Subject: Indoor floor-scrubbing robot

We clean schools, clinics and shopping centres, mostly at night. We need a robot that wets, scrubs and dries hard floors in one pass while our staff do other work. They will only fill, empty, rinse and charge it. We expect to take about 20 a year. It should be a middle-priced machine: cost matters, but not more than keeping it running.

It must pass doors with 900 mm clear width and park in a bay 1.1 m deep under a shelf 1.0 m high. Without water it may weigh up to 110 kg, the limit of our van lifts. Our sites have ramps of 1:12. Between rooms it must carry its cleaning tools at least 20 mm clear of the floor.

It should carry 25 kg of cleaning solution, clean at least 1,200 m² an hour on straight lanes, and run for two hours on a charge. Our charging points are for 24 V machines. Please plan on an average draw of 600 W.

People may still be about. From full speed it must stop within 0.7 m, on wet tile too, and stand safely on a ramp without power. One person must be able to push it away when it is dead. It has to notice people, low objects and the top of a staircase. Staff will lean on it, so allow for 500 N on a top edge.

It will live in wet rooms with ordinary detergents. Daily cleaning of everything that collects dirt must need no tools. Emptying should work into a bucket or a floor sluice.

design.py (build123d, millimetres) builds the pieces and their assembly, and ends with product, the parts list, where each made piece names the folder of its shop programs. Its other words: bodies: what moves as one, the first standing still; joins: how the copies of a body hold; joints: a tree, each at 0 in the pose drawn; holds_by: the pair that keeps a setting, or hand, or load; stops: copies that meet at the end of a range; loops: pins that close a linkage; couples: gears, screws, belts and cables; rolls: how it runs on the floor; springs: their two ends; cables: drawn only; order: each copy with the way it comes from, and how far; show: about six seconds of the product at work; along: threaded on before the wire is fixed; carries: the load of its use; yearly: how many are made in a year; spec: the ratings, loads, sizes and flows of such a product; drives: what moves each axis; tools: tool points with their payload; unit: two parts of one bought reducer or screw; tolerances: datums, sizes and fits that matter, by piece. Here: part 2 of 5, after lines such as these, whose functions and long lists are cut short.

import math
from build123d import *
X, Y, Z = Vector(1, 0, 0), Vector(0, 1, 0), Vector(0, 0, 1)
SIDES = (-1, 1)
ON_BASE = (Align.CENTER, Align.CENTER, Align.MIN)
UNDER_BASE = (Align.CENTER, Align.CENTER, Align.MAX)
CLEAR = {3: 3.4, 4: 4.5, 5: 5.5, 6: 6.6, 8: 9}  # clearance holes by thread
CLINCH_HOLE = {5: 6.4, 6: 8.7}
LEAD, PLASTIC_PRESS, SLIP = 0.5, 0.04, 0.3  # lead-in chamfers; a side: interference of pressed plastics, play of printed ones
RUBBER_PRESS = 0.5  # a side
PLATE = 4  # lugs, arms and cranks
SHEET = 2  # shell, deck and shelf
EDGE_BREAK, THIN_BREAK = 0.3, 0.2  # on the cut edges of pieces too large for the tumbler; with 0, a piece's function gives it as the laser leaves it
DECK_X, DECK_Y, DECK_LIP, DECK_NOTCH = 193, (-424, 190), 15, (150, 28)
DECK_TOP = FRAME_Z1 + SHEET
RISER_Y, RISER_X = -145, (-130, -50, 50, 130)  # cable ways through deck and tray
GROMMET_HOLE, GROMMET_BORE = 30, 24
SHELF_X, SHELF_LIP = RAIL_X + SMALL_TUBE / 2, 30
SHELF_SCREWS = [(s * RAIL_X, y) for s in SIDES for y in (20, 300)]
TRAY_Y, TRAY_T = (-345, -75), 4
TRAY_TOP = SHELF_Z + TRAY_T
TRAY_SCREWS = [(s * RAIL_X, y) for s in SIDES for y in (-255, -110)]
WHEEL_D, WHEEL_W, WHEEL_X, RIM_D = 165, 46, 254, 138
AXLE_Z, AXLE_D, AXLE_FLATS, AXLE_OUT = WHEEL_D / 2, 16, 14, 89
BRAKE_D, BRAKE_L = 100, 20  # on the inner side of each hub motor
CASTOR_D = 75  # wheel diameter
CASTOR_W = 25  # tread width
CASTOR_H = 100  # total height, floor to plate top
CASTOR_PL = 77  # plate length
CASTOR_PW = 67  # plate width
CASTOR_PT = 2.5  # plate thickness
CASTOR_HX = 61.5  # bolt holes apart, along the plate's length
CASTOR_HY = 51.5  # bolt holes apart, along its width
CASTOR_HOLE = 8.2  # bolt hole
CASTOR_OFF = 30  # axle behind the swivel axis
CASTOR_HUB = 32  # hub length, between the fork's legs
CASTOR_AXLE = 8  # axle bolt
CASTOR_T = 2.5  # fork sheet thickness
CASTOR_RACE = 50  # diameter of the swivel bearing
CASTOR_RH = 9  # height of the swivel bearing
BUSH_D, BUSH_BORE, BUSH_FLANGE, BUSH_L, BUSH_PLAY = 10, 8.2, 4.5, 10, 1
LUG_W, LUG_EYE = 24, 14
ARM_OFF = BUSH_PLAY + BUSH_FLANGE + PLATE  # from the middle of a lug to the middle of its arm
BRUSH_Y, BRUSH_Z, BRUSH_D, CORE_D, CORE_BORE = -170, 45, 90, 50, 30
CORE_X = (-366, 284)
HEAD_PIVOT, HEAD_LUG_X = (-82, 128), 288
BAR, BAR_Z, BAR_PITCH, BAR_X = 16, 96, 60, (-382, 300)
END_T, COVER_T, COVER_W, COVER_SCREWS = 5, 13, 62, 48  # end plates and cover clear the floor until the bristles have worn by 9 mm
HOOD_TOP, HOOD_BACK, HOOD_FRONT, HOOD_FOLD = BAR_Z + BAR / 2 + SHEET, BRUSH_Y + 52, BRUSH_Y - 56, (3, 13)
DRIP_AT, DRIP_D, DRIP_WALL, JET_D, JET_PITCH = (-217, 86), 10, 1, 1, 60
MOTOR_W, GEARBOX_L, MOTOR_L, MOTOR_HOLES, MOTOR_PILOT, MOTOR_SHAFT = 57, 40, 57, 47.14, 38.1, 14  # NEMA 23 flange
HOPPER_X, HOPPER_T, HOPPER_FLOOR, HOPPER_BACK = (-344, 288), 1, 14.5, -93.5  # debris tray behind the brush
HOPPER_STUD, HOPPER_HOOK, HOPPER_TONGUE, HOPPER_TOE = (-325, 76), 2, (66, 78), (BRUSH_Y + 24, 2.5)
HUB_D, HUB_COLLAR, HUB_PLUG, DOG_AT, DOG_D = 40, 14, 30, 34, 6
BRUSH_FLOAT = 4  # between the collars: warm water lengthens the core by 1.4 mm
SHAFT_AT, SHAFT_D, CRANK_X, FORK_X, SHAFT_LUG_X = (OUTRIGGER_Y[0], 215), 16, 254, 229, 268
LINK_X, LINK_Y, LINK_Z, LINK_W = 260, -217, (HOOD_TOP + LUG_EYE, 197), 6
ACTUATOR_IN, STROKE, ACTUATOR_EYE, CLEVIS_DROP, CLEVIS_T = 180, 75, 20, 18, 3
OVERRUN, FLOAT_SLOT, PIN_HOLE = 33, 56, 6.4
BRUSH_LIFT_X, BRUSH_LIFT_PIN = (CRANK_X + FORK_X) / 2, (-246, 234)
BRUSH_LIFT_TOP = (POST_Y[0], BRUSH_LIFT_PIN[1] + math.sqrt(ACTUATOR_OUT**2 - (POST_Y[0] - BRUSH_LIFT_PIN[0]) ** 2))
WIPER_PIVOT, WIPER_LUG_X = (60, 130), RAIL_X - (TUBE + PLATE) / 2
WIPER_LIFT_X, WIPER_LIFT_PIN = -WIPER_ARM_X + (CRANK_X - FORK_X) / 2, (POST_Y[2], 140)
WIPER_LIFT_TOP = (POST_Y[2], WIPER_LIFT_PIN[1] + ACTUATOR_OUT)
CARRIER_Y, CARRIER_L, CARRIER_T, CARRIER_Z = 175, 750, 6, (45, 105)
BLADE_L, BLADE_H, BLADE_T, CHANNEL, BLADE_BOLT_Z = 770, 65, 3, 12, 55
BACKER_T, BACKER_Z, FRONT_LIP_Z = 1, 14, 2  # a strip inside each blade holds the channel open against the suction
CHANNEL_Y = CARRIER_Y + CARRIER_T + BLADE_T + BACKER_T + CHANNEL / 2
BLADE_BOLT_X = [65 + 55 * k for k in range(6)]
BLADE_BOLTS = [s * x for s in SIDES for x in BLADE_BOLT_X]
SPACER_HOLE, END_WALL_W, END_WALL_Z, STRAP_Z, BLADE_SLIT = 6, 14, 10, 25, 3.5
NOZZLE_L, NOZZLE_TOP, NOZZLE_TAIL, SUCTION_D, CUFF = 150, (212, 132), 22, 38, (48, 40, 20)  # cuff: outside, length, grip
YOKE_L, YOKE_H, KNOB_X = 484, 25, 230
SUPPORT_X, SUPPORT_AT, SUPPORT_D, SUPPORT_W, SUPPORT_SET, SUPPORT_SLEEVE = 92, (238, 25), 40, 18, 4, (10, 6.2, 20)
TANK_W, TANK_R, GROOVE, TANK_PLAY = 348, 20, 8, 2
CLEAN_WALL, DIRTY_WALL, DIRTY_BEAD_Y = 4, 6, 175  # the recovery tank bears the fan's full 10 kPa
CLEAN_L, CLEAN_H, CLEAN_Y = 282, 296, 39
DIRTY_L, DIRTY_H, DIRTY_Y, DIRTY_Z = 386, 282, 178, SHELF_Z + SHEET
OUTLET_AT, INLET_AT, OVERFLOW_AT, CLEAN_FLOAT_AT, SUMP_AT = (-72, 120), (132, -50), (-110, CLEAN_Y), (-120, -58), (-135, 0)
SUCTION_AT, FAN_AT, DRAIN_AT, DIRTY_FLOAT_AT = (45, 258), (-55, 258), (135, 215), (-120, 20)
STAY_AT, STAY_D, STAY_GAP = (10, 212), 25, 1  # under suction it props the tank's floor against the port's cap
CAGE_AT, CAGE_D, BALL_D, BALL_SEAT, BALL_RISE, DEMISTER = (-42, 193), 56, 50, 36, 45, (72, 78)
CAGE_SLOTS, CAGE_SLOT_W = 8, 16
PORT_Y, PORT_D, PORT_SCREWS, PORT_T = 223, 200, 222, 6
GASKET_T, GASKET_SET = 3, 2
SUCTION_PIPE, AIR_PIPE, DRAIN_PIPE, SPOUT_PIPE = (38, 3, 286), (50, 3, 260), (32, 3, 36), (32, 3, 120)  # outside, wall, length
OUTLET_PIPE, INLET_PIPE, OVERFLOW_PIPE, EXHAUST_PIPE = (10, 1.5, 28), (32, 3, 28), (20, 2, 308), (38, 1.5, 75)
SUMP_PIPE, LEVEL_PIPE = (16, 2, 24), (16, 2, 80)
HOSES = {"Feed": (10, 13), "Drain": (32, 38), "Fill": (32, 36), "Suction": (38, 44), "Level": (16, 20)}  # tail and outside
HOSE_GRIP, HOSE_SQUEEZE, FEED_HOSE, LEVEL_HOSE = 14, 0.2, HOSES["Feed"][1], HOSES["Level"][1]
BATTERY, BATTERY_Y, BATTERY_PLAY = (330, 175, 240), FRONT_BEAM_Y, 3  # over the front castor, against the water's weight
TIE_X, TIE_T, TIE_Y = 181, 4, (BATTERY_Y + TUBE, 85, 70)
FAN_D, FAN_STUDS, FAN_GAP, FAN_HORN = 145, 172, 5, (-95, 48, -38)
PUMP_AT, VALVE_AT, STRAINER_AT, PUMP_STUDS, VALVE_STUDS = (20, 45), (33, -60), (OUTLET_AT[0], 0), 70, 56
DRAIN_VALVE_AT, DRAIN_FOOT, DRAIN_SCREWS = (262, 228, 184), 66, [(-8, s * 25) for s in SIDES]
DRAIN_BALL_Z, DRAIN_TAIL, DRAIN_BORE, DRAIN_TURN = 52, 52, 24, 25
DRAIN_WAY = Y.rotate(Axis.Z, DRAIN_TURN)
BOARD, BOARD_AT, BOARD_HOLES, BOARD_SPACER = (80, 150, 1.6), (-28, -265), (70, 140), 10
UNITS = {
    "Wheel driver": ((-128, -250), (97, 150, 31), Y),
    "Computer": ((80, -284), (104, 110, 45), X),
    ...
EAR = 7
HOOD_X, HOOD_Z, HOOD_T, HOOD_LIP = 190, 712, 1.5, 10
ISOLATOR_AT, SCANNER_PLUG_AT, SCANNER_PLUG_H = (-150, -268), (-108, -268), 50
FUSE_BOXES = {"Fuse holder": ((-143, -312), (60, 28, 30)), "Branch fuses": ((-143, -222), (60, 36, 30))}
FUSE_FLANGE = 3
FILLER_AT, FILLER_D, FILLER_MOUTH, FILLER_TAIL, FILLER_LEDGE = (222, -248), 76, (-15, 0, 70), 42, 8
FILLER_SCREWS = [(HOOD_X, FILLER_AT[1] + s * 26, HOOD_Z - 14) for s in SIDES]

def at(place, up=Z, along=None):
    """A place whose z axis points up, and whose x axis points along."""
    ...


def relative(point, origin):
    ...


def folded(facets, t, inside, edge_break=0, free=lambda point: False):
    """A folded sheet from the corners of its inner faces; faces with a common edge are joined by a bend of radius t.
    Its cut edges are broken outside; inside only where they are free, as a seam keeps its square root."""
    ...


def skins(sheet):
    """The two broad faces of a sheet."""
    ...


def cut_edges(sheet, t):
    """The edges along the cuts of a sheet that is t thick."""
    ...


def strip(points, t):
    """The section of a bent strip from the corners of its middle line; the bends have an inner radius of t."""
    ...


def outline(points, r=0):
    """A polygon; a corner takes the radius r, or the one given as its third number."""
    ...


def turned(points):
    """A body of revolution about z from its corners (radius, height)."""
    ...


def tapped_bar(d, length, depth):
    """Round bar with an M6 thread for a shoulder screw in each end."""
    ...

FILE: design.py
def make_hub_brake():
    """Springs close it on a disc of the rotor; its lever frees it by hand, so that the robot can be pushed."""
    r, face = BRAKE_D / 2, -WHEEL_W / 2 - 1
    with BuildPart() as brake:
        add(turned([(AXLE_D / 2, face - BRAKE_L), (r, face - BRAKE_L, 2), (r, face), (AXLE_D / 2, face)]))
        with BuildSketch(Plane.XY.offset(face - BRAKE_L / 2)):
            with Locations((r + 12, 0)):
                SlotOverall(40, 10)
        extrude(amount=2, both=True)
    return brake.part


def make_hub_rotor():
    w, r = WHEEL_W / 2, RIM_D / 2
    return turned([(9, -w), (r, -w), (r, 3 - w), (r - 5, 3 - w), (r - 5, w - 3), (r, w - 3), (r, w), (0, w), (0, 20.5), (17.5, 20.5), (17.5, 12), (22, 12), (22, 19),
                   (56, 19), (56, -19), (22, -19), (22, -14), (17.5, -14), (17.5, -22), (9, -22)])


def make_hub_magnets():
    with BuildPart() as magnets:
        add(turned([(52.6, -12), (56, -12), (56, 10), (52.6, 10)]))
        with PolarLocations(53, 30):
            Box(4, 1, 30, mode=Mode.SUBTRACT)
    return magnets.part


def make_hub_bearing():
    return make_ring(35, 17.1, 8)


def make_hub_face():
    """Bright rim and five swept double spokes."""
    polar = lambda r, a: (r * math.cos(math.radians(a)), r * math.sin(math.radians(a)))
    with BuildPart() as face:
        with BuildSketch(Plane.XY.offset(WHEEL_W / 2)):
            with PolarLocations(0, 5):
                Polygon(polar(8, 20), polar(57, -30), polar(57, -12), polar(57, 6), polar(20, 44), polar(9, 70), align=None)
                Polygon(polar(19, 14), polar(51, -22), polar(52, -11), polar(51, 3), polar(22, 27), align=None, mode=Mode.SUBTRACT)
            Circle(12)
            Circle(8, mode=Mode.SUBTRACT)
        extrude(amount=4)
        add(turned([(55, WHEEL_W / 2), (RIM_D / 2, WHEEL_W / 2), (RIM_D / 2, WHEEL_W / 2 + 3, 1.5), (64, WHEEL_W / 2 + 3), (63, WHEEL_W / 2 + 1), (55, WHEEL_W / 2 + 1.5)]))
    return face.part


def make_tyre():
    w, r = WHEEL_W / 2, RIM_D / 2
    return turned([(r - 5, 3 - w), (r, 3 - w), (r, -w), (AXLE_Z, -w, 11), (AXLE_Z, w, 11), (r, w), (r, w - 3), (r - 5, w - 3)])


CASTOR_AXLE_AT = Vector(-CASTOR_OFF, 0, CASTOR_D / 2 - CASTOR_H)


def make_castor_plate():
    with BuildPart() as plate:
        with Locations((0, 0, -CASTOR_PT / 2)):
            Box(CASTOR_PL, CASTOR_PW, CASTOR_PT)
        fillet(plate.edges().filter_by(Axis.Z), 2.5 * CASTOR_PT)
        with GridLocations(CASTOR_HX, CASTOR_HY, 2, 2):
            Hole(CASTOR_HOLE / 2)
        with Locations((0, 0, -CASTOR_PT)):  # upper ball race
            Cone(0.36 * CASTOR_RACE, 0.46 * CASTOR_RACE, 0.45 * CASTOR_RH, rotation=(180, 0, 0), align=(Align.CENTER, Align.CENTER, Align.MIN))
        floor = CASTOR_PT + CASTOR_RH + CASTOR_T
        with Locations((0, 0, -floor / 2 - 0.2)):  # king pin, riveted under the fork
            Cylinder(CASTOR_AXLE / 2 + 1, floor + 0.4 - CASTOR_PT)
        with Locations((0, 0, -floor - 0.2)):
            Cone(0.8 * CASTOR_AXLE + 1, 0.6 * CASTOR_AXLE, 0.3 * CASTOR_AXLE, rotation=(180, 0, 0), align=(Align.CENTER, Align.CENTER, Align.MIN))
        Cylinder(0.8 * CASTOR_AXLE, CASTOR_PT, mode=Mode.SUBTRACT)  # the pin's head lies sunk in the plate
    return plate.part


def make_castor_fork():
    top, axle = -CASTOR_PT - CASTOR_RH, CASTOR_D / 2 - CASTOR_H
    with BuildPart() as fork:
        with BuildSketch(Plane.YZ):  # bent sheet: a crown and two legs
            with Locations((0, top - CASTOR_H)):
                RectangleRounded(CASTOR_HUB + 2 * CASTOR_T, 2 * CASTOR_H, 2.5 * CASTOR_T)
                RectangleRounded(CASTOR_HUB, 2 * CASTOR_H - 2 * CASTOR_T, 1.5 * CASTOR_T, mode=Mode.SUBTRACT)
        extrude(amount=2 * CASTOR_D, both=True)
        with BuildSketch(Plane.XZ):  # outline from the side
            with Locations((-CASTOR_OFF, axle)):
                Circle(1.3 * CASTOR_AXLE)
            with Locations((0, top - CASTOR_RH / 2)):
                Rectangle(CASTOR_RACE, CASTOR_RH)
            make_hull()
        extrude(amount=CASTOR_D, both=True, mode=Mode.INTERSECT)
        with Locations((0, 0, top)):  # lower ball race
            Cone(CASTOR_RACE / 2, 0.46 * CASTOR_RACE, 0.5 * CASTOR_RH, align=(Align.CENTER, Align.CENTER, Align.MIN))
        with Locations((0, 0, top)):
            Cylinder(CASTOR_AXLE / 2 + 1.1, 3 * CASTOR_RH, mode=Mode.SUBTRACT)
        with Locations(Location((-CASTOR_OFF, 0, axle), (90, 0, 0))):
            Cylinder(CASTOR_AXLE / 2, CASTOR_HUB + 2 * CASTOR_T + 1.6 * CASTOR_AXLE)
        for side in (-1, 1):  # bolt head and nut
            with BuildSketch(Plane((-CASTOR_OFF, side * (CASTOR_HUB / 2 + CASTOR_T), axle), (1, 0, 0), (0, side, 0))):
                RegularPolygon(0.8 * CASTOR_AXLE, 6, major_radius=False)
            extrude(amount=0.65 * CASTOR_AXLE)
    return fork.part


def make_castor_wheel():
    with BuildPart() as wheel:
        with Locations(Location((-CASTOR_OFF, 0, CASTOR_D / 2 - CASTOR_H), (90, 0, 0))):
            Cylinder(CASTOR_D / 2, CASTOR_W)
        fillet(wheel.edges().filter_by(GeomType.CIRCLE), 0.16 * CASTOR_W)
        for side in (-1, 1):
            with Locations(Location((-CASTOR_OFF, side * CASTOR_W / 2, CASTOR_D / 2 - CASTOR_H), (90, 0, 0))):
                Cylinder(0.38 * CASTOR_D, 0.06 * CASTOR_W, mode=Mode.SUBTRACT)  # the rim lies in from the tread
                Cylinder(0.33 * CASTOR_D, 0.6 * CASTOR_W, mode=Mode.SUBTRACT)
        with Locations(Location((-CASTOR_OFF, 0, CASTOR_D / 2 - CASTOR_H), (90, 0, 0))):
            Cylinder(0.9 * CASTOR_AXLE + 2, CASTOR_HUB - 0.4)
            Cylinder(CASTOR_AXLE / 2 + 0.1, 2 * CASTOR_HUB, mode=Mode.SUBTRACT)
    return wheel.part


# ---------------------------------------------------------------- Brush head
BAR_L, BAR_MID, BAR_THREAD = BAR_X[1] - BAR_X[0], sum(BAR_X) / 2, 14
BAR_HOLES = [(s * BAR_PITCH / 2, BAR_Z - BRUSH_Z) for s in SIDES]
DRIP_HOLE = relative(DRIP_AT, (BRUSH_Y, BRUSH_Z))
DRIP_L = BAR_L + 2 * END_T + 16
JETS = [END_T + 70 + JET_PITCH * k for k in range(10)]
END_PLATE = [(-58, 61, 8), (-58, 0, 30), (-34, -COVER_W / 2, 14), (38, -COVER_W / 2, 14), (58, 22, 30), (58, 61, 8)]
BEARING_D, BEARING_BORE, BEARING_W = 32, 12, 10  # 6201-2RS


def make_brush_bar():
    with BuildPart() as bar:
        Box(BAR_L, BAR, BAR)
        with Locations(*[at((s * BAR_L / 2, 0, 0), X * s) for s in SIDES]):
            Hole(3, BAR_THREAD)
            Hole(2.5, BAR_THREAD + 3.5)
    return bar.part


def make_brush_hood(edge_break=EDGE_BREAK):
    """Splash guard over and behind the brush, drawn about the brush's axis."""
    front, y, z = HOOD_FRONT - BRUSH_Y, HOOD_BACK - BRUSH_Y - SHEET / 2, HOOD_TOP - BRUSH_Z - SHEET / 2
    with BuildPart() as hood:
        with BuildSketch(Plane.YZ):
            add(strip([relative((front, z), HOOD_FOLD), (front, z), (y, z), (y, 0)], SHEET))
        extrude(amount=BAR_L / 2 - 1, both=True)
        if edge_break:
            ends, lips = hood.faces().filter_by(Axis.X), hood.faces().filter_by(GeomType.PLANE).filter_by(Axis.X, reverse=True).sort_by(SortBy.AREA)[:2]
            chamfer([*ends.edges(), *lips.edges().filter_by(Axis.X)], edge_break)
        with Locations(at((HOPPER_STUD[0] - BAR_MID, y, HOPPER_STUD[1] - BRUSH_Z), Y)):
            Hole(5 / 2)
    return hood.part


def make_brush_arm():
    """Hangs from a sill and is welded round the hood's rear edge; its notch takes the hopper's tongue."""
    back, top = relative((HOOD_BACK, HOOD_TOP), HEAD_PIVOT)
    with BuildPart() as arm:
        with BuildSketch():
            add(outline([(10, 10, 9), (10, -10, 10), (back + 20, top - 14, 10), (back + 20, top - 46, 8), (back, top - 46), (back, top), (back - 50, top), (back - 50, top + 6, 4), (back + 4, top + 14, 10), (-14, 10, 9)]))
            Circle(BUSH_D / 2, mode=Mode.SUBTRACT)
            with Locations((back, sum(HOPPER_TONGUE) / 2 - HEAD_PIVOT[1])):
                Rectangle(4 * HOPPER_T, HOPPER_TONGUE[1] - HOPPER_TONGUE[0] + 1, mode=Mode.SUBTRACT)
        extrude(amount=PLATE / 2, both=True)
    return arm.part


HOPPER_WALL, HOPPER_TIP_X = HOOD_BACK + HOPPER_T / 2, HEAD_LUG_X + ARM_OFF + PLATE / 2 - 0.5
HOPPER = [(HOOD_BACK - 10, HOPPER_FLOOR + 3.5), (HOOD_BACK - 4, HOPPER_FLOOR), (HOPPER_BACK, HOPPER_FLOOR), (HOPPER_BACK, 43), (HOPPER_WALL, 51)]  # lip, floor, back and roof


def make_hopper(edge_break=THIN_BREAK):
    """Catches what the brush throws, and lets the water run out. It hooks over a stud; with the wing nut loose it is lifted there and slides to the right, out of the left arm's notch."""
    (x0, x1), (stud_x, stud_z), (low, high), rim = HOPPER_X, HOPPER_STUD, HOPPER_TONGUE, 57.5
    tip, top = HOPPER_TIP_X, stud_z + 10
    with BuildPart() as hopper:
        with BuildSketch(Plane.YZ.offset(x0)):
            add(strip([*HOPPER, (HOPPER_WALL, rim)], HOPPER_T))
        extrude(amount=x1 - x0)
        with BuildSketch(Plane.XZ.offset(-HOPPER_WALL)):
            add(outline([(x0, rim), (stud_x + 13, rim), (stud_x + 13, top, 4), (x0, top, 4)]))
            add(outline([(x1 - 30, rim), (x1, rim), (x1, low), (tip, low, 4), (tip, high, 4), (x1 - 30, high, 4)]))
            with Locations((stud_x + 10, stud_z - HOPPER_HOOK)):
                SlotCenterToCenter(20, CLEAR[5], mode=Mode.SUBTRACT)
            with Locations((stud_x, stud_z - HOPPER_HOOK / 2)):
                SlotCenterToCenter(HOPPER_HOOK, CLEAR[5], rotation=90, mode=Mode.SUBTRACT)
        extrude(amount=HOPPER_T / 2, both=True)
        if edge_break:
            chamfer(cut_edges(hopper, HOPPER_T), edge_break)
        with Locations(((x0 + x1) / 2, HOPPER_BACK - 8, HOPPER_FLOOR + HOPPER_T)), GridLocations(50, 0, 12, 1):
            Hole(3 / 2, 2 * HOPPER_T)
    return hopper.part


def make_hopper_lip():
    """Edge trim on the hopper's front edge. Its lip ramps up from the floor 1.5 mm behind the bristles, and takes what leaves them from 10 degrees on."""
    edge, root, toe = Vector(HOPPER[0]), Vector(HOPPER[1]), Vector(HOPPER_TOE)
    way = (root - edge).normalized()
    with BuildPart() as lip:
        with BuildSketch(Plane.YZ.offset(sum(HOPPER_X) / 2)):
            SlotCenterPoint((edge - way + toe) / 2, toe, 2)
            with Locations(at(edge, Z, way)):
                with Locations((1.2, 0)):
                    RectangleRounded(6.6, 3.4, 0.8)
                Rectangle(6, HOPPER_T - 0.2, align=(Align.MIN, Align.CENTER), mode=Mode.SUBTRACT)
        extrude(amount=(HOPPER_X[1] - HOPPER_X[0]) / 2 - 2 * HOPPER_T, both=True)
    return lip.part


def make_hopper_end():
    with BuildPart() as end:
        with BuildSketch():
            add(outline([*HOPPER, (HOPPER_WALL, HOPPER[3][1] - 1)], 1.5 * HOPPER_T))
        extrude(amount=HOPPER_T / 2, both=True)
    return end.part


def end_plate(middle, pitch, hole):
    with BuildPart() as plate:
        with BuildSketch():
            add(outline(END_PLATE))
            Circle(middle / 2, mode=Mode.SUBTRACT)
            with Locations(*BAR_HOLES):
                Circle(CLEAR[6] / 2, mode=Mode.SUBTRACT)
            with Locations(DRIP_HOLE):
                Circle(DRIP_D / 2 + 0.15, mode=Mode.SUBTRACT)
            with GridLocations(pitch, pitch, 2, 2):
                Circle(hole / 2, mode=Mode.SUBTRACT)
        extrude(amount=END_T)
    return plate.part


def make_idler_plate():
    return end_plate(27, COVER_SCREWS, 5)


def make_motor_plate():
    return end_plate(MOTOR_PILOT + 0.3, MOTOR_HOLES, CLEAR[5])


COVER_R, COVER_RELIEF = 8, (27, 1)


def make_bearing_cover():
    with BuildPart() as cover:
        with BuildSketch():
            RectangleRounded(COVER_W, COVER_W, COVER_R)
        extrude(amount=-COVER_T)
        Hole(BEARING_D / 2, BEARING_W)
        Hole(COVER_RELIEF[0] / 2, BEARING_W + COVER_RELIEF[1])
        chamfer(cover.edges().filter_by(GeomType.CIRCLE).group_by(Axis.Z)[-1].sort_by(SortBy.RADIUS)[-1], LEAD)
        with GridLocations(COVER_SCREWS, COVER_SCREWS, 2, 2):
            Hole(CLEAR[5] / 2)
    return cover.part


def make_drip_tube():
    with BuildPart() as tube:
        add(make_ring(DRIP_D, DRIP_D - 2 * DRIP_WALL, DRIP_L))
        with Locations(*[at((0, -DRIP_D / 2, z), -Y) for z in JETS]):
            Hole(JET_D / 2, 3)
    return tube.part


def make_tube_plug():
    """Pulled to flush the tube, with the knob beside it off; the idler plate slides off over it."""
    r = DRIP_D / 2 - DRIP_WALL + RUBBER_PRESS
    return turned([(0, -3), (DRIP_D / 2, -3), (DRIP_D / 2, 0), (r, 0), (r, 8), (r - 1, 10), (0, 10)])


def make_roller_brush():
    """A tube with a drive slot; z runs from the driven end to the idler. It sweeps rearward under the hood, pressed with about 55 N by the head's weight.
    Each row of nylon tufts is drawn as a ring"""
    length, rows = CORE_X[1] - CORE_X[0], 40
    tufts = [p for k in range(rows) for p in ((CORE_D / 2, 7 + 16 * k), (BRUSH_D / 2, 5.5 + 16 * k), (BRUSH_D / 2, 20 + 16 * k), (CORE_D / 2, 18.5 + 16 * k))]
    with BuildPart() as brush:
        add(turned([(CORE_BORE / 2, 0), (CORE_D / 2, 0), *tufts, (CORE_D / 2, length), (CORE_BORE / 2, length)]))
        Box(CORE_D - 8, 6.2, DOG_AT - HUB_COLLAR + 5, align=ON_BASE, mode=Mode.SUBTRACT)
    return brush.part


KEY_W, KEY_TO, PLUG_D = 5, MOTOR_SHAFT / 2 + 2.3, CORE_BORE - 0.3  # DIN 6885 keyway
DRIVE_HUB = [(MOTOR_SHAFT / 2 + 0.5, 0), (HUB_D / 2, 0), (HUB_D / 2, HUB_COLLAR), (PLUG_D / 2, HUB_COLLAR), (PLUG_D / 2, HUB_COLLAR + HUB_PLUG - 1),
             (PLUG_D / 2 - 1, HUB_COLLAR + HUB_PLUG), (MOTOR_SHAFT / 2, HUB_COLLAR + HUB_PLUG), (MOTOR_SHAFT / 2, 0.5)]
IDLER_REACH = CORE_X[0] - BAR_X[0] + END_T
JOURNAL_D = BEARING_BORE + 0.01  # m5
IDLER_HUB = [(0, -26), (PLUG_D / 2 - 1, -26), (PLUG_D / 2, -25), (PLUG_D / 2, BRUSH_FLOAT), (HUB_D / 2, BRUSH_FLOAT), (HUB_D / 2, HUB_COLLAR), (8, HUB_COLLAR), (8, IDLER_REACH),
             (JOURNAL_D / 2, IDLER_REACH), (JOURNAL_D / 2, IDLER_REACH + 9), (JOURNAL_D / 2 - 0.5, IDLER_REACH + 9.5), (0, IDLER_REACH + 9.5)]


def make_drive_hub():
    with BuildPart() as hub:
        add(turned(DRIVE_HUB))
        Box(KEY_TO, KEY_W, 3 * HUB_PLUG + HUB_COLLAR, align=(Align.MIN, Align.CENTER, Align.CENTER), mode=Mode.SUBTRACT)
        with Locations(at((0, 0, DOG_AT), X)):
            Hole(DOG_D / 2)  # drive pin
        with Locations(at((HUB_D / 2, 0, HUB_COLLAR / 2), X)):
            Hole(2.5, HUB_D / 2)  # set screw on the key
    return hub.part


def make_idler_hub():
    """Slides out of the brush with the idler plate, once its two knobs are off."""
    return turned(IDLER_HUB)


def motor_section(z0, z1, bore, corner=5):
    with BuildPart() as body:
        with BuildSketch(Plane.XY.offset(z0)):
            square = Rectangle(MOTOR_W, MOTOR_W)
            chamfer(square.vertices(), corner)
            Circle(bore / 2, mode=Mode.SUBTRACT)
        extrude(amount=z1 - z0)
    return body.part


def make_brush_gearbox():
    """Flange, ring gear and the motor's front bell; z points out from the flange."""
    with BuildPart() as gearbox:
        add(motor_section(0, 10, MOTOR_SHAFT + 0.1, 3))
        add(turned([(MOTOR_SHAFT / 2 + 0.05, -2), (MOTOR_PILOT / 2, -2), (MOTOR_PILOT / 2, 10), (26, 10), (26, GEARBOX_L - 4), (20.1, GEARBOX_L - 4), (20.1, 10), (MOTOR_SHAFT / 2 + 0.05, 10)]))
        add(motor_section(GEARBOX_L - 4, GEARBOX_L + 14, 8.1))
        with GridLocations(MOTOR_HOLES, MOTOR_HOLES, 2, 2):
            Cylinder(2.5, 10, align=ON_BASE, mode=Mode.SUBTRACT)
    return gearbox.part


def make_brush_motor_stator():
    return motor_section(GEARBOX_L + 14, GEARBOX_L + MOTOR_L - 12, 32.6, 7)


def make_brush_motor_bell():
    with BuildPart() as bell:
        add(motor_section(GEARBOX_L + MOTOR_L - 12, GEARBOX_L + MOTOR_L, 8.1))
        with Locations((0, 0, GEARBOX_L + MOTOR_L)), GridLocations(40, 40, 2, 2):
            Hole(3, 2)
    return bell.part


def make_brush_motor_rotor():
    z0, z1 = GEARBOX_L + 14.2, GEARBOX_L + MOTOR_L - 12.2
    return turned([(0, 16), (4, 16), (4, z0), (16, z0), (16, z1), (4, z1), (4, z1 + 9), (0, z1 + 9)])


def make_brush_output_shaft():
    """Planet carrier with the keyed shaft."""
    r = MOTOR_SHAFT / 2
    with BuildPart() as shaft:
        add(turned([(0, -34), (r - 0.5, -34), (r, -33.5), (r, 10.1), (20, 10.1), (20, 34), (4.2, 34), (4.2, 15), (0, 15)]))
        with Locations((r - 0.5, 0, -20)):
            Box(5, KEY_W, 22)
    return shaft.part


# ---------------------------------------------------------------- Lifts
SHAFT_L, SHAFT_THREAD = 2 * (SHAFT_LUG_X - PLATE / 2 - BUSH_FLANGE - BUSH_PLAY), 14


def make_lift_shaft():
    return tapped_bar(SHAFT_D, SHAFT_L, SHAFT_THREAD)


def float_slot(pin, top, pivot):
    """The middle line of the slot that runs from an actuator's pin away from its upper eye."""
    start = Vector(relative(pin, pivot))
    return Edge.make_line(start, start + Vector(relative(pin, top)).normalized() * FLOAT_SLOT)


def make_crank():
    """Takes a turnbuckle's pin, and at its tip the actuator's."""
    link, slot = relative((LINK_Y, LINK_Z[1]), SHAFT_AT), float_slot(BRUSH_LIFT_PIN, BRUSH_LIFT_TOP, SHAFT_AT)
    with BuildPart() as crank:
        with BuildSketch():
            add(outline([(15, -15, 14), (15, 15, 14), ((slot @ 0).X - 14, (slot @ 0).Y + 12, 10), ((slot @ 1).X - 9, (slot @ 1).Y - 12, 10), ((slot @ 1).X + 12, (slot @ 1).Y - 12, 10), (link[0] + 17, link[1] - 11, 20)]))
            Circle(SHAFT_D / 2 + 0.15, mode=Mode.SUBTRACT)
            with Locations(link):
                Circle(8.3 / 2, mode=Mode.SUBTRACT)
            SlotArc(slot, PIN_HOLE, mode=Mode.SUBTRACT)
        extrude(amount=PLATE / 2, both=True)
    return crank.part


def make_turnbuckle():
    length = LINK_Z[1] - LINK_Z[0]
    with BuildPart() as link:
        with Locations((0, 0, 0), (0, length, 0)):
            Cylinder(8, LINK_W)
        with Locations(at((0, length / 2, 0), Y)):
            Cylinder(2.5, length)
        with BuildSketch(Plane((0, length / 2, 0), X, Y)):
            RegularPolygon(3.9, 6, major_radius=False)
        extrude(amount=18, both=True)
        with Locations((0, 0, 0), (0, length, 0)):
            Hole(8.1 / 2)
    return link.part


def make_actuator_housing():
    """The rear pin lies along y, the rod points to +z, the motor stands at -x."""
    low, top = 14, ACTUATOR_IN - 17
    with BuildPart() as housing:
        with BuildSketch(Plane.XY.offset(low)):
            with Locations((-19, 0)):
                SlotCenterToCenter(38, 44)
        extrude(amount=30)
        fillet(housing.edges().group_by(Axis.Z)[0] + housing.edges().group_by(Axis.Z)[-1], 2.5)
        Box(ACTUATOR_EYE, ACTUATOR_EYE, low, align=ON_BASE)
        with Locations(at((0, 0, 0), Y)):
            Cylinder(ACTUATOR_EYE / 2, ACTUATOR_EYE)
            Hole(PIN_HOLE / 2)
        with Locations((-38, 0, low)):
            Cylinder(5, 8, align=UNDER_BASE)  # cable gland
        add(turned([(10.15, low + 30), (16.5, low + 30), (16.5, top - 14), (18, top - 14), (18, top), (10.15, top)]))
    return housing.part


def make_actuator_motor():
    return turned([(0, 0), (17, 0), (17, 58, 3), (0, 58)])


def make_actuator_rod():
    tip = ACTUATOR_IN + ACTUATOR_EYE / 2
    with BuildPart() as rod:
        add(turned([(0, 44), (10, 44), (10, tip - 2), (8, tip), (0, tip)]))
        with Locations(at((0, 0, ACTUATOR_IN), Y)):
            Hole(PIN_HOLE / 2)
    return rod.part


# ---------------------------------------------------------------- Squeegee
def squeegee_strip(length, z0, z1, t, slots=(), hole=CLEAR[5], edge_break=0):
    """One layer of the squeegee's stack, drawn as seen from the front; slots: x, the z of an edge, depth and width."""
    with BuildPart() as plate:
        with BuildSketch():
            with Locations((0, (z0 + z1) / 2)):
                RectangleRounded(length, z1 - z0, 2)
            with Locations(*[(x, BLADE_BOLT_Z) for x in BLADE_BOLTS]):
                Circle(hole / 2, mode=Mode.SUBTRACT)
            for x, z, depth, width in slots:
                with Locations((x, z)):
                    SlotOverall(2 * depth, width, rotation=90, mode=Mode.SUBTRACT)
        extrude(amount=-t)
        if edge_break:
            chamfer([e for skin in skins(plate) for e in skin.outer_wire().edges()], edge_break)
    return plate.part


def make_squeegee_carrier(edge_break=EDGE_BREAK):
    """The blade screws are locked in its threads, as studs; its top edge bears under the arms."""
    return squeegee_strip(CARRIER_L, *CARRIER_Z, CARRIER_T, [(s * KNOB_X, CARRIER_Z[1], YOKE_H / 2 + 5, CLEAR[6]) for s in SIDES], hole=5, edge_break=edge_break)


def make_squeegee_yoke():
    with BuildPart() as yoke:
        Box(YOKE_L, CARRIER_T, YOKE_H)
        with Locations(*[at((s * KNOB_X, 0, 0), Y) for s in SIDES]):
            Hole(6 / 2)
    return yoke.part


SUPPORT_RELIEF = 8  # the bracket's back leans forward, and so passes the castor arm when the squeegee is lifted


def make_support_bracket():
    """Welded to the carrier's back, and arched over the stack; its slot takes a wheel's bolt."""
    (y, z), root, arch, half = SUPPORT_AT, CARRIER_Y + CARRIER_T, BLADE_H + 7, LUG_W / 2
    foot = z - SUPPORT_SET - 8
    with BuildPart() as bracket:
        with BuildSketch():
            add(outline([(root, arch), (y - half, arch, 4), (y - half, foot, 8), (y + half, foot, 8), (y + half, z + SUPPORT_SET, 8),
                         (y + half - SUPPORT_RELIEF, arch + half, half), (root, arch + LUG_W)]))
            with Locations(SUPPORT_AT):
                SlotCenterToCenter(2 * SUPPORT_SET, CLEAR[6], rotation=90, mode=Mode.SUBTRACT)
        extrude(amount=PLATE / 2, both=True)
    return bracket.part


def make_support_wheel():
    r, bore, w = SUPPORT_D / 2, SUPPORT_SLEEVE[0] / 2 + 0.1, SUPPORT_W / 2
    return turned([(bore, -w), (r, -w, 6), (r, w, 6), (bore, w)])


BLADE_SLITS = [(x, BLADE_H, BLADE_H - BLADE_BOLT_Z, BLADE_SLIT) for x in BLADE_BOLTS]  # with the wing nuts slack a blade pulls off its studs, and the other layers stay


def make_front_blade():
    """Its notches let air and water into the channel; in work it bends less than the rear blade."""
    return squeegee_strip(BLADE_L, FRONT_LIP_Z, BLADE_H, BLADE_T, BLADE_SLITS + [(s * (35 + 70 * k), FRONT_LIP_Z, 8, 6) for s in SIDES for k in range(5)])


def make_rear_blade():
    return squeegee_strip(BLADE_L, 0, BLADE_H, BLADE_T, BLADE_SLITS)


def make_blade_backer(edge_break=THIN_BREAK):
    return squeegee_strip(BLADE_L, BACKER_Z, BLADE_H, BACKER_T, edge_break=edge_break)


def make_blade_strap(edge_break=EDGE_BREAK):
    return squeegee_strip(CARRIER_L, STRAP_Z, BLADE_H, SHEET, edge_break=edge_break)


def make_blade_spacer():
    """Roof of one half of the suction channel; its end wall stays clear of the floor."""
    x0, x1, roof = NOZZLE_L / 2 + 0.2, BLADE_L / 2, CARRIER_Z[0] - 5
    with BuildPart() as spacer:
        with BuildSketch():
            add(outline([(x0, roof), (x1 - END_WALL_W, 26, 10), (x1 - END_WALL_W, END_WALL_Z, 2), (x1, END_WALL_Z, 2), (x1, BLADE_H + 4, 2), (x0, BLADE_H + 4)]))
            with Locations(*[(x, BLADE_BOLT_Z) for x in BLADE_BOLT_X[1:]]):
                Circle(SPACER_HOLE / 2, mode=Mode.SUBTRACT)
        extrude(amount=CHANNEL / 2, both=True)
    return spacer.part


def make_suction_nozzle():
    (y, top), neck, mouth = (NOZZLE_TOP[0] - CHANNEL_Y, NOZZLE_TOP[1]), BLADE_H + 4, 2 * BLADE_BOLT_X[0] - 12
    with BuildPart() as nozzle:
        with Locations((0, 0, CARRIER_Z[0] - 5)):
            Box(NOZZLE_L, CHANNEL, neck - CARRIER_Z[0] + 5, align=ON_BASE)
        for wall, mode in ((0, Mode.ADD), (2, Mode.SUBTRACT)):
            with BuildSketch(Plane.XY.offset(neck)) as slot:
                RectangleRounded(mouth - 2 * wall, CHANNEL - 2 * wall, 4 - wall)
            with BuildSketch(Plane((0, y, top - NOZZLE_TAIL))) as throat:
                RectangleRounded(SUCTION_D - 2 * wall, SUCTION_D - 2 * wall, SUCTION_D / 2 - wall - 0.3)
            loft([slot.sketch, throat.sketch], ruled=True, mode=mode)
            extrude(throat.sketch, NOZZLE_TAIL, mode=mode)
        extrude(slot.sketch, -neck, mode=Mode.SUBTRACT)
        with Locations(*[at((s * BLADE_BOLT_X[0], 0, BLADE_BOLT_Z), Y) for s in SIDES]):
            Hole(SPACER_HOLE / 2)
    return nozzle.part


def make_suction_cuff():
    """The soft end of the suction hose; it is pushed on by hand, and the suction holds it."""
    return make_ring(CUFF[0], SUCTION_D - 2 * RUBBER_PRESS, CUFF[1])

def squeegee_arm(front, tail):
    """Welded over the yoke's top edge. Its front reaches to a pivot, its tail takes the actuator's pin."""
    (y0, top), pin = relative((CARRIER_Y - CARRIER_T, CARRIER_Z[1]), WIPER_PIVOT), relative(WIPER_LIFT_PIN, WIPER_PIVOT)
    heel, low = y0 + 2 * CARRIER_T + 12, top - YOKE_H
    ahead = [(y0, top + 18), (-12, 12, 10), (-12, -11, 10), (y0 - 30, top - 2, 20), (y0 - 10, low, 4)] if front else [(y0 - 14, top + 18, 8), (y0 - 14, low, 4)]
    behind = [(pin[0] - 10, pin[1] - FLOAT_SLOT - 11, 9), (pin[0] + 11, pin[1] - FLOAT_SLOT - 11, 9), (pin[0] + 11, pin[1] + 11, 9)] if tail else [(heel, top + 16, 8)]
    with BuildPart() as arm:
        with BuildSketch():
            add(outline([*ahead, (y0, low), (y0, top), (heel, top), *behind]))
            if front:
                Circle(BUSH_D / 2, mode=Mode.SUBTRACT)
            if tail:
                SlotArc(float_slot(WIPER_LIFT_PIN, WIPER_LIFT_TOP, WIPER_PIVOT), PIN_HOLE, mode=Mode.SUBTRACT)
        extrude(amount=PLATE / 2, both=True)
    return arm.part


def make_squeegee_arm():
    return squeegee_arm(front=True, tail=True)


def make_short_squeegee_arm():
    """On the left, where the rear castor's arm has its pivot."""
    return squeegee_arm(front=True, tail=False)


def make_squeegee_lug():
    return squeegee_arm(front=False, tail=True)


# ---------------------------------------------------------------- Tanks, fan and plumbing
FLOAT_HOLE, FLOAT_SEAL_BORE, FLOAT_SEAL_LIP, FLOAT_HEAD = 20, 14, 2, (12, 6)
PORT_HOLES = [(PORT_SCREWS / 2 * math.cos(math.radians(a)), PORT_SCREWS / 2 * math.sin(math.radians(a))) for a in range(0, 360, 60)]
# Openings of each tank as (x, y, diameter), in its floor and in its top
CLEAN_FLOOR = [(*relative(p, (0, CLEAN_Y)), pipe[0]) for p, pipe in ((OUTLET_AT, OUTLET_PIPE), (OVERFLOW_AT, OVERFLOW_PIPE), (SUMP_AT, SUMP_PIPE))]
CLEAN_TOP = [(*relative(p, (0, CLEAN_Y)), d) for p, d in ((INLET_AT, INLET_PIPE[0]), (CLEAN_FLOAT_AT, FLOAT_HOLE))]
DIRTY_FLOOR = [(*relative(p, (0, DIRTY_Y)), d) for p, d in ((SUCTION_AT, SUCTION_PIPE[0]), (FAN_AT, AIR_PIPE[0]), (DRAIN_AT, DRAIN_PIPE[0]), (STAY_AT, STAY_D))]
DIRTY_TOP = [(0, PORT_Y - DIRTY_Y, PORT_D), (*relative(DIRTY_FLOAT_AT, (0, DIRTY_Y)), FLOAT_HOLE), *((x, y + PORT_Y - DIRTY_Y, CLEAR[4]) for x, y in PORT_HOLES)]
OVERFLOW_Z = DECK_TOP + CLEAN_WALL - OUTLET_PIPE[2]
CLEAN_FULL_Z = OVERFLOW_Z + OVERFLOW_PIPE[2]
CLEAN_TANK, DIRTY_TANK = (CLEAN_L, CLEAN_H, [TIE_Y[1] - CLEAN_Y]), (DIRTY_L, DIRTY_H, [TIE_Y[2] - DIRTY_Y, DIRTY_BEAD_Y - DIRTY_Y])


def tank_body(length, height, beads, inset=0):
    """A rounded box with upright flutes, beads in its floor, and over the first of them a groove for the hold-down bar."""
    flutes = [(s * (TANK_W / 2 + 30 - GROOVE), y) for s in SIDES for y in (-65, 65)] + [(x, s * (length / 2 + 30 - GROOVE)) for s in SIDES for x in (-60, 60)]
    with BuildPart() as body:
        with Locations((0, 0, height / 2)):
            Box(TANK_W - 2 * inset, length - 2 * inset, height - 2 * inset)
        fillet(body.edges(), TANK_R - inset)
        with Locations(*flutes):
            Cylinder(30 + inset, 2 * height, mode=Mode.SUBTRACT)
        with BuildSketch(Plane((0, beads[0], height), Y, X)):
            floor, half = -GROOVE - inset, 17 + inset * math.tan(math.radians(15))
            Polygon((-half, floor), (half, floor), (half + 26, floor + 15), (-half - 26, floor + 15), align=None)
        extrude(amount=TANK_W, both=True, mode=Mode.SUBTRACT)
        with Locations(*[at((0, y, GROOVE - 30), X) for y in beads]):
            Cylinder(30 + inset, 240, mode=Mode.SUBTRACT)
            with Locations((0, 0, -120), (0, 0, 120)):
                Sphere(30 + inset, mode=Mode.SUBTRACT)
    return body.part


def tank(size, wall, floor, top):
    with BuildPart() as shell:
        add(tank_body(*size))
        add(tank_body(*size, wall), mode=Mode.SUBTRACT)
        for z, openings in ((0, floor), (size[1], top)):
            for x, y, d in openings:
                with Locations((x, y, z)):
                    Cylinder(d / 2, 3 * wall, mode=Mode.SUBTRACT)
    return shell.part


def make_clean_tank():
    return tank(CLEAN_TANK, CLEAN_WALL, CLEAN_FLOOR, CLEAN_TOP)


def make_recovery_tank():
    return tank(DIRTY_TANK, DIRTY_WALL, DIRTY_FLOOR, DIRTY_TOP)


def make_pipe(size):
    d, wall, length = size
    return make_ring(d, d - 2 * wall, length)


BASKET_R, BASKET_Z = 35, (-70, 22)
STAY_L = DIRTY_H + GASKET_SET - STAY_GAP
BALL_TOP = -math.sqrt(BALL_D**2 - BALL_SEAT**2) / 2  # the ball's middle on its seat
BALL_LOW = BALL_TOP - BALL_RISE
CAGE_SCREW_Z = BALL_LOW - BALL_D / 2 - 2


def make_tank_stay():
    with BuildPart() as stay:
        Cylinder(STAY_D / 2, STAY_L, align=ON_BASE)
    return stay.part


def stay_eye(riser):
    """The outline of a tab that reaches from a riser round the tank's stay, and keeps its piece from turning."""
    stay = Vector(relative(STAY_AT, riser))
    with BuildSketch() as tab:
        SlotCenterPoint(stay / 2, stay, STAY_D + 8)
        with Locations(stay):
            Circle(STAY_D / 2 + 0.5, mode=Mode.SUBTRACT)
    return tab.sketch


def make_debris_basket():
    """Lies on the suction riser. The stream falls from its lid into the cup, and leaves only by the slots, which face away from the fan's intake."""
    r, (low, high) = SUCTION_PIPE[0] / 2 + SLIP, BASKET_Z
    away = math.degrees(math.atan2(*relative(SUCTION_AT, CAGE_AT)[::-1]))
    with BuildPart() as basket:
        with BuildSketch(Plane.XY.offset(4)):  # over the air screen's tab
            add(stay_eye(SUCTION_AT))
            Circle(BASKET_R - 1, mode=Mode.SUBTRACT)
        extrude(amount=3)
        add(turned([(r + 1, low), (BASKET_R, low), (BASKET_R, high), (BASKET_R - 2, high), (BASKET_R - 2, low + 2), (r + 2, low + 2), (r + 2, 2), (r - 3, 2), (r - 3, 0), (r, 0), (r, low + 1)]))
        with Locations((0, 0, low + 4)), PolarLocations(BASKET_R - 1, 17, away - 90, 180, endpoint=True):
            Box(6, 3, high - low - 18, align=ON_BASE, mode=Mode.SUBTRACT)
    return basket.part


def make_basket_lid():
    """Captive under the port's cap, for its skirt is longer than the gap."""
    r = BASKET_R - 2 - SLIP
    return turned([(0, 2), (BASKET_R + 3, 2), (BASKET_R + 3, 0), (r, 0), (r, -17), (r - 1, -18), (r - 2, -18), (r - 2, 0), (0, 0)])


def make_air_screen():
    """A hood on the air riser. It draws only from below, through the demister and the cage of the float ball, which shuts it when the tank is full."""
    r, cage, high = AIR_PIPE[0] / 2 + SLIP, Vector(relative(CAGE_AT, FAN_AT)), 26
    with BuildPart() as screen:
        with BuildSketch(), Locations(cage):
            add(stay_eye(CAGE_AT))
        extrude(amount=3)
        with BuildSketch():
            SlotCenterPoint(cage / 2, cage, CAGE_D)
        extrude(amount=high)
        with BuildSketch(Plane.XY.offset(2)):
            SlotCenterPoint(cage / 2, cage, CAGE_D - 4)
        extrude(amount=high - 4, mode=Mode.SUBTRACT)
        add(turned([(r + 0.8, -40), (r + 2, -40), (r + 2, 0), (r, 0), (r, -39)]))
        Cylinder(r - 3, 4, mode=Mode.SUBTRACT)
        with Locations(cage):
            Cylinder(CAGE_D / 2, 6 - CAGE_SCREW_Z, align=UNDER_BASE)
            Cylinder(CAGE_D / 2 - 2, 6 - CAGE_SCREW_Z, align=UNDER_BASE, mode=Mode.SUBTRACT)
            Cylinder(BALL_SEAT / 2, 4, mode=Mode.SUBTRACT)
        with Locations(cage - Z * DEMISTER[1] / 2), PolarLocations(CAGE_D / 2 - 1, CAGE_SLOTS):
            Box(8, CAGE_SLOT_W, DEMISTER[1] - 8, mode=Mode.SUBTRACT)
        with Locations(at(cage + Z * CAGE_SCREW_Z, X)):
            Cylinder(CLEAR[4] / 2, 2 * CAGE_D, mode=Mode.SUBTRACT)
    return screen.part


def make_float_ball():
    with BuildPart() as ball:
        Sphere(BALL_D / 2)
    return ball.part


def make_demister():
    """Open-cell foam, stretched over the cage; it stops spray, lint and suds."""
    return make_ring(DEMISTER[0], CAGE_D - 2 * RUBBER_PRESS, DEMISTER[1])


def flange_ring(inner, hole, t):
    with BuildPart() as ring:
        add(make_ring(PORT_SCREWS + 18, inner, t))
        with Locations(*PORT_HOLES):
            Hole(hole / 2)
    return ring.part


def make_port_gasket():
    """Closed-cell foam, squeezed from 3 mm to 2; nylon washers seal the screws."""
    return flange_ring(PORT_D, CLEAR[4], GASKET_T)


def make_port_ring():
    return flange_ring(PORT_D - 6, CLEAR[4], PORT_T)


def make_port_cap():
    r = PORT_D / 2
    with BuildPart() as cap:
        add(turned([(0, -PORT_T), (r - 3, -PORT_T), (r - 3, 0), (r + 3, 0), (r + 3, 6, 2), (0, 6)]))
        with Locations((0, 0, 6)):
            Box(100, 8, 10, align=ON_BASE)
    return cap.part


def make_float_switch(length):
    """Its neck squeezes the seal in the tank's wall; its leads leave the flat head sideways."""
    r, float_r = FLOAT_SEAL_BORE / 2 + RUBBER_PRESS, FLOAT_SEAL_BORE / 2 - 0.2
    return turned([(0, -length), (float_r, -length), (float_r, 30 - length), (4, 30 - length), (4, -14), (r - 1, -14), (r, -12), (r, 0), (FLOAT_HEAD[0], 0), FLOAT_HEAD, (0, FLOAT_HEAD[1])])


def make_hose_end(kind):
    """The length of a hose that lies on a tail; the rest of it is among the cables"""
    tail, outside = HOSES[kind]
    return make_ring(outside, tail - 2 * HOSE_SQUEEZE, HOSE_GRIP)


def make_hose_clip(kind):
    """Worm-drive clip, drawn tight; the hose runs along z."""
    d = HOSES[kind][1] - 2 * HOSE_SQUEEZE
    with BuildPart() as clip:
        add(make_ring(d + 1.4, d, 9))
        with Locations(at((d / 2 + 4, 0, 4.5), Y)):
            Cylinder(3.8, 14)
            Cylinder(3, 20)
    return clip.part


def make_hold_down_bar():
    with BuildPart() as bar:
        with BuildSketch():
            RectangleRounded(2 * TIE_X + 18, 30, 5)
            with GridLocations(2 * TIE_X, 0, 2, 1):
                Circle(3.5, mode=Mode.SUBTRACT)
        extrude(amount=TIE_T)
    return bar.part


FAN_HOLES = [(FAN_STUDS / 2 * math.cos(math.radians(a)), FAN_STUDS / 2 * math.sin(math.radians(a))) for a in (90, 210, 330)]
FAN_SEAL, FAN_SEAL_T = (80, AIR_PIPE[0] - 2), 10


def make_tank_shelf():
    """Its lips stand up and keep the tank from sliding."""
    y0, y1 = (DIRTY_Y + s * (DIRTY_L / 2 + TANK_PLAY) for s in SIDES)
    top = [(-SHELF_X, y0, SHEET), (SHELF_X, y0, SHEET), (SHELF_X, y1, SHEET), (-SHELF_X, y1, SHEET)]
    lips = [[(-DECK_X, y, SHEET), (DECK_X, y, SHEET), (DECK_X, y, SHELF_LIP), (-DECK_X, y, SHELF_LIP)] for y in (y0, y1)]
    with BuildPart() as shelf:
        add(folded([top, *lips], SHEET, (0, DIRTY_Y, 100)))
        for places, d in ((SHELF_SCREWS, 6), ([(s * TIE_X, TIE_Y[2]) for s in SIDES], CLEAR[6]), ([FAN_AT], FAN_SEAL[0] + 6), ([SUCTION_AT], 56), ([DRAIN_AT], 46)):
            with Locations(*places):
                Hole(d / 2)
        with Locations(FAN_AT), Locations(*FAN_HOLES):
            Hole(5 / 2)
    return shelf.part


def make_fan_seal():
    """Self-adhesive foam ring; the tank squeezes it from 10 mm to 7, and it grips the air riser's foot."""
    return make_ring(*FAN_SEAL, FAN_SEAL_T)


def make_fan_washer():
    return make_ring(18, 5.5, FAN_GAP)


def make_fan_housing():
    """Two-stage bypass vacuum motor: inlet on top, exhaust horn to the right, motor and cooling cap below."""
    r = FAN_D / 2
    with BuildPart() as fan:
        add(turned([(0, 0), (r, 0, 6), (r, -62, 6), (44, -62), (44, -120), (40, -120), (40, -140, 6), (0, -140)]))
        with Locations(*[(x, y, -2) for x, y in FAN_HOLES]):
            Cylinder(9, 4)
        with Locations((0, 0, -2)), PolarLocations(r + 3, 3, start_angle=90):
            Box(20, 18, 4)
        with Locations(at(FAN_HORN, X)):
            Cylinder(EXHAUST_PIPE[0] / 2, 65, align=ON_BASE)
            Cylinder(EXHAUST_PIPE[0] / 2 - 2, 65, align=ON_BASE, mode=Mode.SUBTRACT)
        add(turned([(0, 0), (20, 0), (20, -2), (r - 2, -2, 4), (r - 2, -60, 4), (5.05, -60), (5.05, -72), (22.4, -72), (22.4, -112), (5.05, -112), (5.05, -124), (0, -124)]), mode=Mode.SUBTRACT)
        with Locations(*FAN_HOLES):
            Hole(CLEAR[5] / 2)
        with Locations((0, 0, -140)), PolarLocations(24, 12):
            Box(16, 4, 6, mode=Mode.SUBTRACT)
    return fan.part


def make_fan_rotor():
    with BuildPart() as rotor:
        add(turned([(0, -12), (5, -12), (5, -22), (62, -22), (62, -24), (5, -24), (5, -50), (62, -50), (62, -52), (5, -52), (5, -72.2), (22, -72.2), (22, -111.8), (5, -111.8), (5, -123), (0, -123)]))
        with Locations((0, 0, -16), (0, 0, -44)), PolarLocations(41, 7):
            Box(38, 1.5, 12, rotation=(0, 0, 35))
    return rotor.part


def hung_unit(pitch, body, tail, ports):
    """A pump, valve or strainer on a foot with two holes; its hose tails point along y."""
    with BuildPart() as unit:
        with BuildSketch():
            RectangleRounded(pitch + 16, 30, 4)
            with GridLocations(pitch, 0, 2, 1):
                Circle(CLEAR[5] / 2, mode=Mode.SUBTRACT)
        extrude(amount=-3)
        Box(*body, align=UNDER_BASE)
        for x, way in ports:
            with Locations(at((x, 0, 12 - body[2]), Y * way)):
                Cylinder(5, body[1] / 2 + tail, align=ON_BASE)
                Cylinder(3, body[1] / 2 + tail, align=ON_BASE, mode=Mode.SUBTRACT)
        with Locations((0, 0, 12 - body[2])):
            Box(body[0] - 8, 12, 10, mode=Mode.SUBTRACT)
    return unit.part


PUMP, VALVE, PUMP_TAIL, VALVE_TAIL, PUMP_PORT_X = (46, 50, 48), (32, 34, 48), 28, 16, 13


def make_pump():
    with BuildPart() as pump:
        add(hung_unit(PUMP_STUDS, PUMP, PUMP_TAIL, [(s * PUMP_PORT_X, -1) for s in SIDES]))
        with Locations(at((0, PUMP[1] / 2, -25), Y)):
            Cylinder(19, 62, align=ON_BASE)
    return pump.part


def make_solenoid_valve():
    return hung_unit(VALVE_STUDS, VALVE, VALVE_TAIL, [(0, -1), (0, 1)])


STRAINER, BOWL = (36, 36, 72), (30, 6, 36)  # the bowl: its thread's diameter and length, and its depth


def make_solution_strainer():
    with BuildPart() as head:
        add(hung_unit(VALVE_STUDS, STRAINER, VALVE_TAIL, [(0, -1), (0, 1)]))
        with Locations((0, 0, -STRAINER[2])):
            Cylinder(BOWL[0] / 2, BOWL[1] + 2, align=ON_BASE, mode=Mode.SUBTRACT)
    return head.part


def make_strainer_bowl():
    """Unscrews by hand, with the screen in it."""
    r, neck, deep = BOWL[0] / 2, *BOWL[1:]
    return turned([(0, -deep), (r + 2, -deep, 6), (r + 2, 0), (r, 0), (r, neck), (r - 2, neck), (r - 2, 2 - deep, 4), (0, 2 - deep)])


DRAIN_BALL_R, DRAIN_STEM, DRAIN_LEVER_Z, DRAIN_LEVER_W = 19, 10, -34, 12


def make_drain_valve():
    """Angle ball valve on a foot: the inlet's tail points up, the outlet's to the rear, the stem down."""
    tail, bore, stem, top, side = HOSES["Drain"][0] / 2, DRAIN_BORE / 2, DRAIN_STEM / 2, DRAIN_BALL_Z + DRAIN_TAIL, DRAIN_LEVER_W / 2 + 2
    with BuildPart() as valve:
        with BuildSketch():
            RectangleRounded(40, DRAIN_FOOT, 8)
            with Locations(*DRAIN_SCREWS):
                Circle(5 / 2, mode=Mode.SUBTRACT)
        extrude(amount=10)
        add(turned([(0, DRAIN_LEVER_Z + 1), (17, DRAIN_LEVER_Z + 1), (17, DRAIN_LEVER_Z + 5), (9, DRAIN_LEVER_Z + 5), (9, 0), (12, 0), (12, DRAIN_BALL_Z - 24), (24, DRAIN_BALL_Z - 24, 6),
                    (24, DRAIN_BALL_Z + 24, 6), (tail, DRAIN_BALL_Z + 24), (tail, top), (0, top)]))
        with Locations(at(Z * DRAIN_BALL_Z, DRAIN_WAY, Z)):
            Cylinder(tail, DRAIN_TAIL, align=ON_BASE)
            Cylinder(bore, DRAIN_TAIL, align=ON_BASE, mode=Mode.SUBTRACT)
        with Locations(Z * DRAIN_BALL_Z):
            Sphere(DRAIN_BALL_R + 0.05, mode=Mode.SUBTRACT)
            Cylinder(bore, DRAIN_TAIL, align=ON_BASE, mode=Mode.SUBTRACT)
            Cylinder(stem, top, align=UNDER_BASE, mode=Mode.SUBTRACT)
        with Locations(Location(Z * (DRAIN_LEVER_Z + 1), (0, 0, -DRAIN_TURN))), Locations((-side, 11), (11, -side)):
            Box(4, 4, 7, align=UNDER_BASE)  # stops for the lever
    return valve.part


def make_drain_lever():
    """Ball, stem and lever, drawn shut."""
    with BuildPart() as lever:
        with Locations(Z * DRAIN_BALL_Z):
            Sphere(DRAIN_BALL_R)
            Cylinder(DRAIN_STEM / 2, DRAIN_BALL_Z - DRAIN_LEVER_Z, align=UNDER_BASE)
            Sphere(DRAIN_BORE / 2 + 0.5, mode=Mode.SUBTRACT)
        with Locations(at(Z * DRAIN_BALL_Z), at(Z * DRAIN_BALL_Z, Z.cross(DRAIN_WAY), Z)):
            Cylinder(DRAIN_BORE / 2, DRAIN_BALL_R, align=ON_BASE, mode=Mode.SUBTRACT)
        with BuildSketch(Plane.XY.offset(DRAIN_LEVER_Z)), Locations(Rot(0, 0, 90 - DRAIN_TURN)), Locations((22, 0)):
            SlotCenterToCenter(44, DRAIN_LEVER_W)
        extrude(amount=-10)
    return lever.part


def make_filler_neck():
    """A funnel whose foot is screwed to the outside of the splash hood's wall; the strainer lies on its ledge."""
    r, tail, mouth, wall = FILLER_D / 2, INLET_PIPE[0] / 2, Vector(FILLER_MOUTH), HOOD_X - FILLER_AT[0]
    screws, cup = [Vector(p) - Vector(*FILLER_AT, HOOD_Z) for p in FILLER_SCREWS], 42
    with BuildPart() as neck:
        with Locations((wall, 0, screws[0].Z)):
            Box(PLATE, 2 * screws[1].Y + 16, 20, align=(Align.MIN, Align.CENTER, Align.CENTER))
            Box(-wall, 8, 16, align=(Align.MIN, Align.CENTER, Align.CENTER))
        with Locations(*[at(p, -X) for p in screws]):
            Hole(CLEAR[5] / 2 + 0.25, PLATE)
        for inset, mode in ((0, Mode.ADD), (2, Mode.SUBTRACT)):
            with BuildSketch(Plane(mouth - Z * cup)) as bowl:
                Circle(r - inset)
            with BuildSketch(Plane.XY.offset(30 - FILLER_TAIL)) as throat:
                Circle(tail - inset)
            loft([throat.sketch, bowl.sketch], ruled=True, mode=mode)
            extrude(bowl.sketch, cup, mode=mode)
            extrude(throat.sketch, -30, mode=mode)
        with Locations(mouth - Z * (FILLER_LEDGE + 2)):
            add(make_ring(FILLER_D - 2, FILLER_D - 10, 2))
    return neck.part


def make_filler_strainer():
    """Lifts out; its 0.3 mm mesh is drawn closed"""
    r = FILLER_D / 2
    with BuildPart() as strainer:
        add(turned([(0, -30), (r - 10, -30), (r - 6, 0), (r - 2.5, 0), (r - 2.5, 1), (r - 6.5, 1), (r - 10.5, -29.5), (0, -29.5)]))
        Box(FILLER_D - 8, 3, 6, align=ON_BASE)  # grip
    return strainer.part


def make_filler_cap():
    r = FILLER_D / 2 - RUBBER_PRESS
    return turned([(1, 0), (r, 0), (r, -11), (r + 1, -12), (r + 3, -12), (r + 3, 3, 1.5), (1, 3)])


# ---------------------------------------------------------------- Electrics
def ears(name):
    """The two screws of a unit on the tray."""
    (x, y), size, way = UNITS[name]
    return [tuple(Vector(x, y) + way * s * (way.dot(Vector(size)) / 2 + EAR))[:2] for s in SIDES]


UNIT_SCREWS = [p for name in UNITS for p in ears(name)]
FUSE_SCREWS = [(x + s * (size[0] / 2 + EAR), y) for (x, y), size in FUSE_BOXES.values() for s in SIDES]
BOARD_SCREWS = [(BOARD_AT[0] + a * BOARD_HOLES[0] / 2, BOARD_AT[1] + b * BOARD_HOLES[1] / 2) for a in SIDES for b in SIDES]


def make_tray():
    with BuildPart() as tray:
        with BuildSketch():
            with Locations((0, sum(TRAY_Y) / 2)):
                RectangleRounded(2 * SHELF_X, TRAY_Y[1] - TRAY_Y[0], 6)
            for places, d in ((TRAY_SCREWS, 6), ([(x, RISER_Y) for x in RISER_X], GROMMET_HOLE), (UNIT_SCREWS, 4), (BOARD_SCREWS, 3)):
                with Locations(*places):
                    Circle(d / 2, mode=Mode.SUBTRACT)
        extrude(amount=TRAY_T)
    return tray.part


def make_splash_hood():
    """Covers the electrics, and holds the sealed isolator, socket and fuse boxes; no water line passes it, and its lips lead a spill off to the sides."""
    x, top, foot = HOOD_X - HOOD_T / 2, HOOD_Z - TRAY_TOP - HOOD_T / 2, HOOD_T / 2
    with BuildPart() as hood:
        with BuildSketch(Plane.XZ.offset(-TRAY_Y[1])):
            add(strip([(-SHELF_X, foot), (-x, foot), (-x, top), (x, top), (x, foot), (SHELF_X, foot)], HOOD_T))
        extrude(amount=TRAY_Y[1] - TRAY_Y[0])
        with BuildSketch(Plane.YZ):
            y0, y1 = TRAY_Y[0] - 1.5 * HOOD_T, TRAY_Y[1] + 1.5 * HOOD_T
            add(strip([(y0, top + HOOD_LIP), (y0, top), (y1, top), (y1, top + HOOD_LIP)], HOOD_T))
        extrude(amount=HOOD_X - 10, both=True)
        for places, d in ((TRAY_SCREWS, 6), ([ISOLATOR_AT], 22.3), ([SCANNER_PLUG_AT], 16.3), (FUSE_SCREWS, CLEAR[4])):
            with Locations(*places):
                Hole(d / 2)
        with BuildSketch(Plane.XY.offset(top)):
            for middle, (w, l, _) in FUSE_BOXES.values():
                with Locations(middle):
                    RectangleRounded(w + 1, l + 1, 3)
        extrude(amount=HOOD_T, both=True, mode=Mode.SUBTRACT)
        with Locations(*[at(Vector(p) - Z * TRAY_TOP, X) for p in FILLER_SCREWS]):
            Hole(CLINCH_HOLE[5] / 2, 2 * HOOD_T)
    return hood.part


def make_unit(name):
    """A driver, relay or converter: its case, two ears and a row of sockets on top."""
    _, size, way = UNITS[name]
    with BuildPart() as unit:
        Box(*size, align=ON_BASE)
        fillet(unit.edges().filter_by(Axis.Z), 3)
        with BuildSketch():
            span = way.dot(Vector(size)) + 2 * EAR
            SlotCenterToCenter(span, 10, rotation=90 * way.Y)
            with Locations(way * span / 2, way * -span / 2):
                Circle(CLEAR[4] / 2, mode=Mode.SUBTRACT)
        extrude(amount=2)
        with Locations((0, size[1] / 2 - 10, size[2])), GridLocations(size[0] / 3.3, 0, 3, 1):
            Box(size[0] / 4, 14, 8, align=ON_BASE)
    return unit.part


def make_fuse_box(name):
    """Its terminals hang under the panel; a gasketed flange and a snap-on lid seal it from above."""
    w, l, deep = FUSE_BOXES[name][1]
    with BuildPart() as box:
        with BuildSketch(Plane.XY.offset(-deep)):
            RectangleRounded(w, l, 3)
        extrude(amount=deep + 15)
        fillet(box.edges().group_by(Axis.Z)[-1], 2)
        with BuildSketch():
            RectangleRounded(w + 2 * EAR + 10, l + 6, 4)
            with GridLocations(w + 2 * EAR, 0, 2, 1):
                Circle(CLEAR[4] / 2, mode=Mode.SUBTRACT)
        extrude(amount=FUSE_FLANGE)
    return box.part


def make_control_board():
    with BuildPart() as board:
        with BuildSketch():
            Rectangle(*BOARD[:2])
            with GridLocations(*BOARD_HOLES, 2, 2):
                Circle(3.2 / 2, mode=Mode.SUBTRACT)
        extrude(amount=BOARD[2])
    return board.part


POLES = (130, 65)


def make_battery():
    with BuildPart() as battery:
        Box(*BATTERY, align=ON_BASE)
        fillet(battery.edges().filter_by(Axis.Z) + battery.edges().group_by(Axis.Z)[-1], 10)
        with Locations((0, POLES[1], BATTERY[2])), GridLocations(2 * POLES[0], 0, 2, 1):
            Cylinder(10, 12, align=ON_BASE)
    return battery.part
